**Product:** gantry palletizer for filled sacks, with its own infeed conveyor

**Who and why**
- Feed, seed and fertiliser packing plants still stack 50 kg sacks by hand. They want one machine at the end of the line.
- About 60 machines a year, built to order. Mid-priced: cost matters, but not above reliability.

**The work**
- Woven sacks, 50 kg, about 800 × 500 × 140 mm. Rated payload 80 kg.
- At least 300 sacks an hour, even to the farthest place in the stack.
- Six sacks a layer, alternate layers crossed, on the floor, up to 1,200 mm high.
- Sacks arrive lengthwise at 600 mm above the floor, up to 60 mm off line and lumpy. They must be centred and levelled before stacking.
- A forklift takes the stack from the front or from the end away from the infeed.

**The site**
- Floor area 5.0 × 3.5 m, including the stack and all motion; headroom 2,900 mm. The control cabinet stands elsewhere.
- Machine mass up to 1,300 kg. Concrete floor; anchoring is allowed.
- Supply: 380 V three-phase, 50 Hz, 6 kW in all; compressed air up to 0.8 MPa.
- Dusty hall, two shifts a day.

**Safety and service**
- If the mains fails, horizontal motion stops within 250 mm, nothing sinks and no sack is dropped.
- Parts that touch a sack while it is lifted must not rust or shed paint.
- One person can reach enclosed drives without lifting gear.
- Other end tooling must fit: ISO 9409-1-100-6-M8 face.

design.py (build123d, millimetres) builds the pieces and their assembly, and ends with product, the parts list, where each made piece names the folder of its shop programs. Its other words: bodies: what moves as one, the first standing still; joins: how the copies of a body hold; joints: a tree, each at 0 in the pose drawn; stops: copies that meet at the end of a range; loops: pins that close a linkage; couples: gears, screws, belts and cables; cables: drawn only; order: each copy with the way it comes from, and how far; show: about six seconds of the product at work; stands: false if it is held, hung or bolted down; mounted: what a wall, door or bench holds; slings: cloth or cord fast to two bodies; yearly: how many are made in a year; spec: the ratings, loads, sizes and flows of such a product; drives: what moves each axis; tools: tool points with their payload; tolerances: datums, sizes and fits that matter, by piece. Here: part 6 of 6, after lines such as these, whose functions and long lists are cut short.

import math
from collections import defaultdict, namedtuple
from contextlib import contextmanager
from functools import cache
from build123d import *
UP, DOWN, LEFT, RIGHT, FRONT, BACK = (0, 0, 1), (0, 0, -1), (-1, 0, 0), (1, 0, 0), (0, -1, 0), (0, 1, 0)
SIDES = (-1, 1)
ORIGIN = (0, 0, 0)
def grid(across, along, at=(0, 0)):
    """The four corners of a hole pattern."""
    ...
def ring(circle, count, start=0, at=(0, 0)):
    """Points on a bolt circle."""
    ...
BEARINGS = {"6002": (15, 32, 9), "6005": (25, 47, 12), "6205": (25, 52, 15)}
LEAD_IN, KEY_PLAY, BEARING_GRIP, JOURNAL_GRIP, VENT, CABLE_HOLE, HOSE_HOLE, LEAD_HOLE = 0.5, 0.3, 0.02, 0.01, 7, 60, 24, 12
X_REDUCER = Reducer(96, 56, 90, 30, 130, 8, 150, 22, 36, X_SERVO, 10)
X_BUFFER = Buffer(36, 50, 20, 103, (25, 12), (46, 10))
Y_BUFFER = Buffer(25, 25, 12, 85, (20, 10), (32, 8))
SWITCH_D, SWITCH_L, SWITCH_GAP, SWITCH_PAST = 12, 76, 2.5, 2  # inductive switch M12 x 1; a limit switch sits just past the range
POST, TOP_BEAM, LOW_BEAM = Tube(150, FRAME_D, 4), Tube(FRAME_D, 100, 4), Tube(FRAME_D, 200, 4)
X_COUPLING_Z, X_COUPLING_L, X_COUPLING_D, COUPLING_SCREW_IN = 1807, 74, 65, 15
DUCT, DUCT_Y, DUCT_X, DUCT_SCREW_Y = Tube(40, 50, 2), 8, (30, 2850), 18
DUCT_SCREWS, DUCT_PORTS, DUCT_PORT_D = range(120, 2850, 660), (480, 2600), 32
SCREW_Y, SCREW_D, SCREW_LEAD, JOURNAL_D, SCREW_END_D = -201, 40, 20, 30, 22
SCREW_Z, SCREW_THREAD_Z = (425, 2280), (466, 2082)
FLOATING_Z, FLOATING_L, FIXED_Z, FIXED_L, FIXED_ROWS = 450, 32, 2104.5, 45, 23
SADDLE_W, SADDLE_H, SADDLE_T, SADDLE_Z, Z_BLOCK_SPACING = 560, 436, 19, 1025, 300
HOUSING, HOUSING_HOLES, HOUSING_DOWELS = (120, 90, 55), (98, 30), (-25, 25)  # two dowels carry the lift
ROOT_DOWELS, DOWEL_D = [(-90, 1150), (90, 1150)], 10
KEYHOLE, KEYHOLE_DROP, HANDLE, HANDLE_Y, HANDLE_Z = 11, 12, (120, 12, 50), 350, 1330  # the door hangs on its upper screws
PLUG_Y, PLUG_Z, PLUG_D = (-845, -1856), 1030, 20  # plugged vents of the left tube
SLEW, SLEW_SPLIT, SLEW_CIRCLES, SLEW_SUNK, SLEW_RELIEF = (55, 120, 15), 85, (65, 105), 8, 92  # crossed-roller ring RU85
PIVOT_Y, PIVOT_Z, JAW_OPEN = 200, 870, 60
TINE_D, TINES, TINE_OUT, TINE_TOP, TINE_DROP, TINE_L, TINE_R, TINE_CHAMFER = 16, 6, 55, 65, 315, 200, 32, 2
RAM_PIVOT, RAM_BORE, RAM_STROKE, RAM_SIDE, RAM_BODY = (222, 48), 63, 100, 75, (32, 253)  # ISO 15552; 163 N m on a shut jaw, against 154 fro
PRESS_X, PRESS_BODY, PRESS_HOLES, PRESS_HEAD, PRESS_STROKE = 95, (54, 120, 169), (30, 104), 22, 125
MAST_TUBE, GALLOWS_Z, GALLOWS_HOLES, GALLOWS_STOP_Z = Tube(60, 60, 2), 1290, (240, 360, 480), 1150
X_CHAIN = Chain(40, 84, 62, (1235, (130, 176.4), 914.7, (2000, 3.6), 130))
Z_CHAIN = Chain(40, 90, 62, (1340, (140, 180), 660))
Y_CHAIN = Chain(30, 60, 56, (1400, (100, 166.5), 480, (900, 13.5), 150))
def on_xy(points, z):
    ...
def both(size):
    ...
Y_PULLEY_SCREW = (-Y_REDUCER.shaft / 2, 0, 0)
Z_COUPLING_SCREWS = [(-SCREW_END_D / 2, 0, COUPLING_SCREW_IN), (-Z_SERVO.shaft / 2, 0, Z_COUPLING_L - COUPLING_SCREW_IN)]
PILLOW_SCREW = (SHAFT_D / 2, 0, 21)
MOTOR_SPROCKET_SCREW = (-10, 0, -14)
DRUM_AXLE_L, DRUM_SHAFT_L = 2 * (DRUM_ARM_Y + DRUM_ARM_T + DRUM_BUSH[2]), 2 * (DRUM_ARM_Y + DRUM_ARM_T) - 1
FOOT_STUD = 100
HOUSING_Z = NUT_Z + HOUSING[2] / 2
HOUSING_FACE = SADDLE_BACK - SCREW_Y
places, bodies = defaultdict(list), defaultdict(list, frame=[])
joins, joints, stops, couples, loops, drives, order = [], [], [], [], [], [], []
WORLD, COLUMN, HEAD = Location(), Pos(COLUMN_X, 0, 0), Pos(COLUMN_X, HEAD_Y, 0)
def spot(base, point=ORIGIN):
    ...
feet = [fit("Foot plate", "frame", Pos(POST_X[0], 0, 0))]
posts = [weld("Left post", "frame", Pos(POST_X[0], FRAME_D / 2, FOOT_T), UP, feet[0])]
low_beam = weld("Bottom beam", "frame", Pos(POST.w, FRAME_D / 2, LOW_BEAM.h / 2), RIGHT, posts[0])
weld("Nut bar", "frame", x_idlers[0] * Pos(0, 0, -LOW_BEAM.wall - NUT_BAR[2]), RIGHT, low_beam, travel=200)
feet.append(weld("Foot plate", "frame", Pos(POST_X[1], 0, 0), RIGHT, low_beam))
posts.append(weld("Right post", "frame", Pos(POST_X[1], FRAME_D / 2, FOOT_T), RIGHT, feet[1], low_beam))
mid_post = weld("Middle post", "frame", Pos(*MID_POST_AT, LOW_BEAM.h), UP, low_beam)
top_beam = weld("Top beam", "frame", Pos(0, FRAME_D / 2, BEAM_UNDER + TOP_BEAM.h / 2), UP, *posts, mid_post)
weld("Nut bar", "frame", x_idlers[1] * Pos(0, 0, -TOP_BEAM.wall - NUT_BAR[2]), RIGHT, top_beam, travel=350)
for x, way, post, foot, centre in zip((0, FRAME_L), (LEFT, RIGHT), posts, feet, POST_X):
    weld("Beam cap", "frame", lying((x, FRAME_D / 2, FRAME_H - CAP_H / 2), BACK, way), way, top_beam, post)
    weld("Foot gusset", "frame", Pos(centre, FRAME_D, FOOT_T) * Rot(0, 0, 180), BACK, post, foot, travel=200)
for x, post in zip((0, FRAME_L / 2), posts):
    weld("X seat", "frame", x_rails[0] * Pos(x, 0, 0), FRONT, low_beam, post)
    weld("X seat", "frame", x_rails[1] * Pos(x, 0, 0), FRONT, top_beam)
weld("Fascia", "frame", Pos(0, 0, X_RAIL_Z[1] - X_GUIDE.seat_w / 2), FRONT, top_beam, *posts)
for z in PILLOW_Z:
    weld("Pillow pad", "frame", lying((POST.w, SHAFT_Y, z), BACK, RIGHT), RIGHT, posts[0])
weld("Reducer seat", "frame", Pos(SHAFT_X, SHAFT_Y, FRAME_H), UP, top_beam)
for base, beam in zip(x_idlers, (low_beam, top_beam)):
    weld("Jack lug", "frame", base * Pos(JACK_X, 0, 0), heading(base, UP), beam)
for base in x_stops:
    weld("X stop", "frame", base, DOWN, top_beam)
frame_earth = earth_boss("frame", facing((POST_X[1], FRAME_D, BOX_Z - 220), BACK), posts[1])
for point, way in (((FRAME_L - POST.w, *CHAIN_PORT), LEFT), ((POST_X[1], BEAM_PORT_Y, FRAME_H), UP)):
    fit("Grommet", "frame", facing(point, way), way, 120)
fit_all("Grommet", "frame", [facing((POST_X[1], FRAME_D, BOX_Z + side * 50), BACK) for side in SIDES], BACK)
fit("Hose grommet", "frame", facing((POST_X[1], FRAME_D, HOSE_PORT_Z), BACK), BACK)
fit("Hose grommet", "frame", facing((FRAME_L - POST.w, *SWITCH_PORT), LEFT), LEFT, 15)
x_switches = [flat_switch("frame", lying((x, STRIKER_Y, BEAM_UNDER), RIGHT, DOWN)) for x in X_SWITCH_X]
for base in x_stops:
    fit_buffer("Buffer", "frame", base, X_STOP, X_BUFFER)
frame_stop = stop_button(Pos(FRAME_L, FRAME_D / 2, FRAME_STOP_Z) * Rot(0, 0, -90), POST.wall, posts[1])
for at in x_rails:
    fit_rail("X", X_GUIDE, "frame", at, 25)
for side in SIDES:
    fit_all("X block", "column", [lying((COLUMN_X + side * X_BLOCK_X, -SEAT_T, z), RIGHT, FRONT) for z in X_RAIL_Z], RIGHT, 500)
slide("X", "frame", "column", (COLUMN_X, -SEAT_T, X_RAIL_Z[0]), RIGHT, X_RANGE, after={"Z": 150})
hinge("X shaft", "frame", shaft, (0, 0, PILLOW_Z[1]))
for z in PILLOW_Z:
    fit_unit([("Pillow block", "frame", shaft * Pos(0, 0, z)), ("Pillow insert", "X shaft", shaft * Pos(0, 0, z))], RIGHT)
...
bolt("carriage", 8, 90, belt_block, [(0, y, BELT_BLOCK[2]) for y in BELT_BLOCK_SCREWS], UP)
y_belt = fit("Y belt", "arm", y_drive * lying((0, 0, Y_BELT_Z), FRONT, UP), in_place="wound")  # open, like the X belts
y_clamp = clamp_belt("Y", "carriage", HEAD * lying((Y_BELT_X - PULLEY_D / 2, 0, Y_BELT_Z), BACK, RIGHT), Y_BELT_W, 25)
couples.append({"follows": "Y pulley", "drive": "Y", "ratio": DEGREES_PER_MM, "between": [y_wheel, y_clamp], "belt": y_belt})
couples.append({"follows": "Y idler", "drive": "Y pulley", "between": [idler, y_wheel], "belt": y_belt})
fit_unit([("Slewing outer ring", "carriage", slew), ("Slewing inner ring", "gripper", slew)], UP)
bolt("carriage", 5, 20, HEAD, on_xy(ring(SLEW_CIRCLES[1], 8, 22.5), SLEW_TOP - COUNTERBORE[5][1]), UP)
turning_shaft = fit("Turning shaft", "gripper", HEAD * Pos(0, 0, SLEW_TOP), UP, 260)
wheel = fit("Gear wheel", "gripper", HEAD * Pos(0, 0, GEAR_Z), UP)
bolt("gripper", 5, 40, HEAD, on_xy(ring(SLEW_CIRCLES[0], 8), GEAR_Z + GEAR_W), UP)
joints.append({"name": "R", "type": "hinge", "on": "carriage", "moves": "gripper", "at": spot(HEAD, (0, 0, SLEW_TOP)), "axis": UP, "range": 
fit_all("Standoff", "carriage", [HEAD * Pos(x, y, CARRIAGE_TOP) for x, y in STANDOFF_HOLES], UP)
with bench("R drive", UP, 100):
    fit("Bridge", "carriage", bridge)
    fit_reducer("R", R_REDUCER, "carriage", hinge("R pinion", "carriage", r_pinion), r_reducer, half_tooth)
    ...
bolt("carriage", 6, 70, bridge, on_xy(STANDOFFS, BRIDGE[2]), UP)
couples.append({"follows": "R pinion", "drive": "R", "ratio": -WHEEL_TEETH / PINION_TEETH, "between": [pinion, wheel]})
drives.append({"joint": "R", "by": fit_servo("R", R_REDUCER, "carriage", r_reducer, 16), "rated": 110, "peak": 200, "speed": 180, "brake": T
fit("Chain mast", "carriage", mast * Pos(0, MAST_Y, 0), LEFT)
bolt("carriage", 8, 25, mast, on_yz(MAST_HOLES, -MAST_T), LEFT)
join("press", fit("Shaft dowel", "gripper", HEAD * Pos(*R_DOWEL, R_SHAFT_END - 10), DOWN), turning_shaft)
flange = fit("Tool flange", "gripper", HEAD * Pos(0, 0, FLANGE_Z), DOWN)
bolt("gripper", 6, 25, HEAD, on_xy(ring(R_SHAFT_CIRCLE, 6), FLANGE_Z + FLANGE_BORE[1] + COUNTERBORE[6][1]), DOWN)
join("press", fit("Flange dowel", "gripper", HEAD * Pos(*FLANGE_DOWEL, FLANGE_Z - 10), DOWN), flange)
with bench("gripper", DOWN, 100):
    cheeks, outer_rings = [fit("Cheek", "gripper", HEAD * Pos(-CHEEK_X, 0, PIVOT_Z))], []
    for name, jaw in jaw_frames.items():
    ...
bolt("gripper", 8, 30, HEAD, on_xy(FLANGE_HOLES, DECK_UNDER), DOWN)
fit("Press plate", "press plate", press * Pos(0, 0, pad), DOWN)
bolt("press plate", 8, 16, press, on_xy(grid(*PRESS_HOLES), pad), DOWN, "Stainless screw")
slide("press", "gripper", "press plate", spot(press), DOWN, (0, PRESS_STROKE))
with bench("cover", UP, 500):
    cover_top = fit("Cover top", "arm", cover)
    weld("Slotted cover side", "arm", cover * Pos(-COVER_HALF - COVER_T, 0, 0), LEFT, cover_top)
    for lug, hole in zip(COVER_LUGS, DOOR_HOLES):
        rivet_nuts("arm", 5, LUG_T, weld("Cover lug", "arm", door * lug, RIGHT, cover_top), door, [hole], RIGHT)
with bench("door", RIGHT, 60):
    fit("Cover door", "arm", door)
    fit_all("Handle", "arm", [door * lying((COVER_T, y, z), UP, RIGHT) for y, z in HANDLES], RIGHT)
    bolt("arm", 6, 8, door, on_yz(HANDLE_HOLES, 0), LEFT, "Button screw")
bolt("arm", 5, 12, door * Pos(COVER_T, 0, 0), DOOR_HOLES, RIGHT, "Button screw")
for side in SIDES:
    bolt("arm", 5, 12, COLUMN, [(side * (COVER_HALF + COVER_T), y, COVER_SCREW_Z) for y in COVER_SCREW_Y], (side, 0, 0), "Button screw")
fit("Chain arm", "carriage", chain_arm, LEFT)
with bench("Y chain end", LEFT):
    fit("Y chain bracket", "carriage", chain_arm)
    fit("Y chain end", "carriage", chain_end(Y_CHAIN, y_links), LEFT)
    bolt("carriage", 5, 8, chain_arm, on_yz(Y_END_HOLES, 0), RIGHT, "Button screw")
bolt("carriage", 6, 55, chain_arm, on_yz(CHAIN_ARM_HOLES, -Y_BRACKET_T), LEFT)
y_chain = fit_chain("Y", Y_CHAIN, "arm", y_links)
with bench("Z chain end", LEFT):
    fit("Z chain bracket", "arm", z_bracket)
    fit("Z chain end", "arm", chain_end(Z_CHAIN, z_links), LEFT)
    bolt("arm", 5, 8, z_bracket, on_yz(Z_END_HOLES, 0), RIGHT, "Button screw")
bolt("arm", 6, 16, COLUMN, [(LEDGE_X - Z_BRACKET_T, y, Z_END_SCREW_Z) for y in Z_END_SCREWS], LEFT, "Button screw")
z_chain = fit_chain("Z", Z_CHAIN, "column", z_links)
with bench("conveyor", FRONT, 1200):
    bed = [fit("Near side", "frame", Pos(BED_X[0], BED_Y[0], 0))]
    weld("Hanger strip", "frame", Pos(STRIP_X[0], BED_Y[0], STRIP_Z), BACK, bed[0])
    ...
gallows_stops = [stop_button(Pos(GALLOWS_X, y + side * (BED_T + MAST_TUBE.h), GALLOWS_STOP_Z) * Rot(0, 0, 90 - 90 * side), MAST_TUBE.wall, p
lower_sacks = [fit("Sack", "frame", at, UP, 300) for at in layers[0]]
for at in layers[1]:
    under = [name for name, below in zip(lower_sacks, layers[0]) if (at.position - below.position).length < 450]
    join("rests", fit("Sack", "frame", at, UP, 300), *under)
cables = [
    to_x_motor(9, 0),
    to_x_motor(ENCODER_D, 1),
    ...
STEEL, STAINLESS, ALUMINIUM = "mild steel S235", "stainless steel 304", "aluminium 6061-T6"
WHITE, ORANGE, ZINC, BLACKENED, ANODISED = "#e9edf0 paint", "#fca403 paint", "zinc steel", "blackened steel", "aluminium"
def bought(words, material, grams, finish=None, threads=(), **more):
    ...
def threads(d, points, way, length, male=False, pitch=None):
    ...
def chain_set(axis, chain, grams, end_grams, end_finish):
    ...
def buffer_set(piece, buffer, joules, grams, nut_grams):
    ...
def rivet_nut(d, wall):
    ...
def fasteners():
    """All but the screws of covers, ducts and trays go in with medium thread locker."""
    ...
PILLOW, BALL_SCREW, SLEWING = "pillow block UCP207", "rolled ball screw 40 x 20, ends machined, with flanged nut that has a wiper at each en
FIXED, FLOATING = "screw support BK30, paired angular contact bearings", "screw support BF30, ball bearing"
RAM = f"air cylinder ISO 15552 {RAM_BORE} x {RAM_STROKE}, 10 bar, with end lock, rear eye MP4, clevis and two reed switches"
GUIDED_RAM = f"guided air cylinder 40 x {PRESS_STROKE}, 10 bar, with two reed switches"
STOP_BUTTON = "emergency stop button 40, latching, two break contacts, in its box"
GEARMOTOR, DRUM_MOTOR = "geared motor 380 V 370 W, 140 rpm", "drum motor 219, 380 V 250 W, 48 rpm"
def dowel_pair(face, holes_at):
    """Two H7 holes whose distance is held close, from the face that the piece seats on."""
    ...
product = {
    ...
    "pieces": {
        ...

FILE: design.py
        **chain_set("X", X_CHAIN, 2800, 390, BLACKENED), **chain_set("Z", Z_CHAIN, 2500, 410, BLACKENED), **chain_set("Y", Y_CHAIN, 1500, 290, ZINC),
        **buffer_set("Buffer", X_BUFFER, 500, 950, 60), **buffer_set("Y buffer", Y_BUFFER, 200, 330, 24),
        "X pulley": bought("timing pulley HTD 8M-50, 30 teeth, bore 35, cross-drilled", "steel", 1750, BLACKENED),
        "Y pulley": bought("timing pulley HTD 8M-30, 30 teeth, bore 22 with keyway", "aluminium", 400, threads=threads(6, [Y_PULLEY_SCREW], LEFT, 14)),
        "X coupling": bought("jaw coupling 65, bores 22 and 35", "aluminium", 520, threads=threads(8, [(0, X_REDUCER.shaft / 2, X_COUPLING_L - COUPLING_SCREW_IN)], BACK, 21)),
        "Z coupling": bought("jaw coupling 55, bores 22 and 22", "aluminium", 390, threads=threads(8, Z_COUPLING_SCREWS, LEFT, 15)),
        "Pillow block": bought(PILLOW, "cast iron", 1400, "grey paint"),
        "Pillow washer": {"bought": "ISO7089 M12"}, "Jack nut": {"bought": "ISO4035 M6"}, "Drum nut": {"bought": "ISO4035 M8"}, "Gearmotor nut": {"bought": "ISO7040 M8"},
        "Pillow insert": bought(PILLOW, "steel", 400, threads=threads(8, [PILLOW_SCREW], RIGHT, 6)),
        "Ball screw": bought(BALL_SCREW, "steel", 16000, threads=threads(JOURNAL_D, [(0, 0, FIXED_Z + FIXED_L / 2 - SCREW_Z[0])], UP, 25, True, 1.5)),
        "Ball nut": bought(BALL_SCREW, "steel", 1700),
        "Screw lock nut": bought("lock nut RN30, M30 x 1.5", "steel", 130, BLACKENED, threads(JOURNAL_D, [ORIGIN], UP, 20, pitch=1.5)),
        "Stop ring": bought("polyurethane stop ring 66 x 39 x 30", "TPU", 80, "black rubber"),
        "Fixed support": bought(FIXED, "steel", 2500, BLACKENED), "Fixed support race": bought(FIXED, "steel", 600),
        "Floating support": bought(FLOATING, "steel", 1700, BLACKENED), "Floating support race": bought(FLOATING, "steel", 400),
        "Slewing outer ring": bought(SLEWING, "steel", 600),
        "Slewing inner ring": bought(SLEWING, "steel", 400, threads=threads(5, on_xy(ring(SLEW_CIRCLES[0], 8), 0), UP, SLEW[2])),
        **{f"Bearing {size} {which} ring": {"bought": f"BEARING {size}"} for size in BEARINGS for which in ("inner", "outer")},
        "Jaw cylinder": bought(RAM, "aluminium", 2200), "Jaw piston": bought(RAM, "steel", 1200),
        "Clevis pin": bought("clevis pin 16 x 37", "steel", 65), "Pin clip": {"bought": "DIN6799 12"},
        "Lever washer": bought("large washer DIN 440 M8", "steel", 13, BLACKENED), "Drum washer": bought("large washer DIN 440 M12", "steel", 43, BLACKENED),
        "Pivot washer": {"bought": "ISO7089 M10"}, "Belt arm washer": {"bought": "ISO7089 M10"},
        "Press cylinder": bought(GUIDED_RAM, "aluminium", 2150, threads=threads(8, on_xy(grid(*PRESS_HOLES), 0), DOWN, 20)),
        "Press piston": bought(GUIDED_RAM, "steel", 1700, threads=threads(8, on_xy(grid(*PRESS_HOLES), -PRESS_BODY[2] - PRESS_HEAD), UP, 12)),
        "Valve island": bought("valve island 24 V 6 W, three 5/2 double-solenoid valves, each on a double pilot-operated check block with hand vent, six sensor inputs, 10 bar", "aluminium", 1200),
        "Air unit": bought("air service unit G1/2, 10 bar: water and oil separators, regulator, pressure switch, lockable 24 V soft-start and dump valve", "aluminium", 2400),
        "Connector box": bought("terminal box with three heavy-duty connectors, cable glands and earth stud", "steel", 3200, "light grey paint"),
        "Inductive switch": bought("inductive switch M12, flush, 4 mm on all metals, 24 V, PNP", "brass", 45, "chrome", threads(SWITCH_D, [ORIGIN], UP, SWITCH_L, True, 1)),
        "Photocell": bought("diffuse photocell M12, 24 V, PNP", "brass", 45, "chrome", threads(SWITCH_D, [ORIGIN], UP, SWITCH_L, True, 1)),
        "Switch nut": {"bought": "ISO4035 M12x1"}, "Foot nut": {"bought": "ISO4035 M16"},
        "Flat switch": bought("flat inductive switch 50 x 20 x 12, 5 mm, 24 V, PNP, M8 plug", "PBT-GF30", 25, "black plastic"),
        "Stop box": bought(STOP_BUTTON, "PC", 90, "#f2c500 plastic"), "Stop button": bought(STOP_BUTTON, "PA6", 50, "#c0281e plastic"),
        "Vent plug": bought("screw plug M20 x 1.5 with washer", "brass", 50, "chrome", threads(PLUG_D, [ORIGIN], DOWN, 8, True, 1.5)),
        "Handle": bought("bow handle 12 x 120, tapped M6", "aluminium", 60, threads=threads(6, [(0, y, 0) for y in both(HANDLE[0])], UP, 12)),
        "Guard spacer": bought("spacer sleeve 12 x 6.6 x 50", "steel", 31, ZINC),
        "Grommet": bought(f"open grommet for a {CABLE_HOLE} hole, {POST.wall} wall", "rubber EPDM", 10, "black rubber"),
        "Hose grommet": bought(f"open grommet for a {HOSE_HOLE} hole, {POST.wall} wall", "rubber EPDM", 4, "black rubber"),
        **{f"Lead grommet grip {wall}": bought(f"open grommet for a {LEAD_HOLE} hole, {wall} wall", "rubber EPDM", 2, "black rubber") for wall in (POST.wall, MAST_TUBE.wall)},
        "Duct grommet": bought(f"open grommet for a {DUCT_PORT_D} hole, {DUCT.wall} wall", "rubber EPDM", 4, "black rubber"),
        **rivet_nut(5, 2), **rivet_nut(5, 3), **rivet_nut(6, 1.5), **rivet_nut(6, 2), **rivet_nut(6, 3), **rivet_nut(6, 4),
        "Duct plug": bought("tube plug 40 x 50", "LDPE", 22, "black plastic"),
        "Column duct": bought("slotted cable duct 30 x 50", "PVC", 700, "grey plastic"),
        "Cross pin": {"bought": "ISO2338 8x60"}, "Root dowel": {"bought": "ISO2338 10x36"}, "Housing dowel": {"bought": "ISO2338 10x24"},
        "Flange dowel": {"bought": "ISO2338 8x24"}, "Shaft dowel": {"bought": "ISO2338 6x20"},
        "Spring pin": bought("spring pin ISO 8752 4 x 12", "spring steel", 0.8, BLACKENED),  # its slit is not drawn
        "Gearmotor": bought(GEARMOTOR, "aluminium", 8500, "grey paint"), "Gearmotor shaft": bought(GEARMOTOR, "steel", 820),
        "Motor sprocket": bought("sprocket 08B, 14 teeth, bore 20 with keyway", "steel", 320, BLACKENED, threads(6, [MOTOR_SPROCKET_SCREW], LEFT, 12.5)),
        "Sprocket head": bought("roller head for 76 tube with double sprocket 08B, 14 teeth, cross-drilled", "PA6-GF30", 210, "black plastic"),
        "Roller chain": bought("roller chain 08B-1, 34 links", "steel", 220, BLACKENED), "Drive chain": bought("roller chain 08B-1, 54 links", "steel", 400, BLACKENED),
        "Drum motor": bought(DRUM_MOTOR, "steel", 20500, "black paint"),
        "Drum motor shaft": bought(DRUM_MOTOR, "steel", 15500, threads=[t for side in SIDES for t in threads(12, [(0, 0, side * DRUM_SHAFT_L / 2)], (0, 0, -side), 24)]),
        "Pressing belt": bought("endless conveyor belt 700 wide, rubber on fabric, with two guide strips", "rubber", 4800, "#a5a592 rubber"),
        "Levelling foot": bought("levelling foot 60 with M16 stud and anchor lug", "steel", 430, ZINC, threads(16, [(0, 0, 16)], UP, FOOT_STUD - 16, True)),
        "Sack": bought("filled woven sack 50 kg", "fabric", 50000, "#8f6f66 fabric", prop=True),
        "Low screw M4x8": bought("ultra-low head socket screw M4 x 8, head 8 x 0.9", "steel", 1, BLACKENED, threads(4, [ORIGIN], DOWN, 8, True)),
        "Flanged screw M4x8": bought("flanged button head screw ISO 7380-2 M4 x 8", "steel", 1.4, ZINC, threads(4, [ORIGIN], DOWN, 8, True)),
        "Stainless screw M8x16": bought("button head screw ISO 7380 M8 x 16, stainless steel A2", STAINLESS, 9, "stainless steel", threads(8, [ORIGIN], DOWN, 16, True)),
        **fasteners(),
    },
    "tolerances": {
        "Saddle": dowel_pair(ORIGIN, [(x, -SADDLE_T / 2, HOUSING_Z - SADDLE_Z) for x in HOUSING_DOWELS]),
        "Nut housing": dowel_pair((0, HOUSING_FACE, HOUSING[2] / 2), [(x, HOUSING_FACE + DOWEL_D / 2, HOUSING[2] / 2) for x in HOUSING_DOWELS]),
    },
    "bodies": dict(bodies),
    "joins": joins,
    "joints": joints,
    "stops": stops,
    "couples": couples,
    "loops": loops,
    "drives": drives,
    "slings": [[x_chain, "frame", "column"], [z_chain, "column", "arm"], [y_chain, "arm", "carriage"]],
    "cables": cables,
    "tools": [{"on": flange, "at": spot(HEAD, (0, 0, PIVOT_Z - TINE_DROP)), "payload_kg": 80}],
    "order": order,
    "show": [
        {"move": {"conveyor": 500, "press belt": -170}, "seconds": 0.6, "steady": True},
        {"move": {"front grip": RAM_STROKE, "rear grip": RAM_STROKE, "press": PRESS_STROKE}, "seconds": 0.5},
        {"move": {"Z": 300}, "seconds": 0.9},
        {"move": {"X": -990, "Y": 850, "R": 90}, "seconds": 2.1},
        {"move": {"Z": -200}, "seconds": 1.3},
        {"move": {"front grip": 0, "rear grip": 0, "press": 0}, "seconds": 0.5},
        {"move": {"Z": 250}, "seconds": 1.2},
        {"move": {"X": 0, "Y": 0, "R": 0}, "seconds": 2.1},
        {"move": {"Z": 0}, "seconds": 0.8},
    ],
    "stands": False,
    "mounted": feet,  # anchored to the floor; the anchors are the site's
    "spec": {
        "grams": 950000,
        "size": [None, None, 2600],
        "volts": 380,
        "watts": 6000,
    },
}
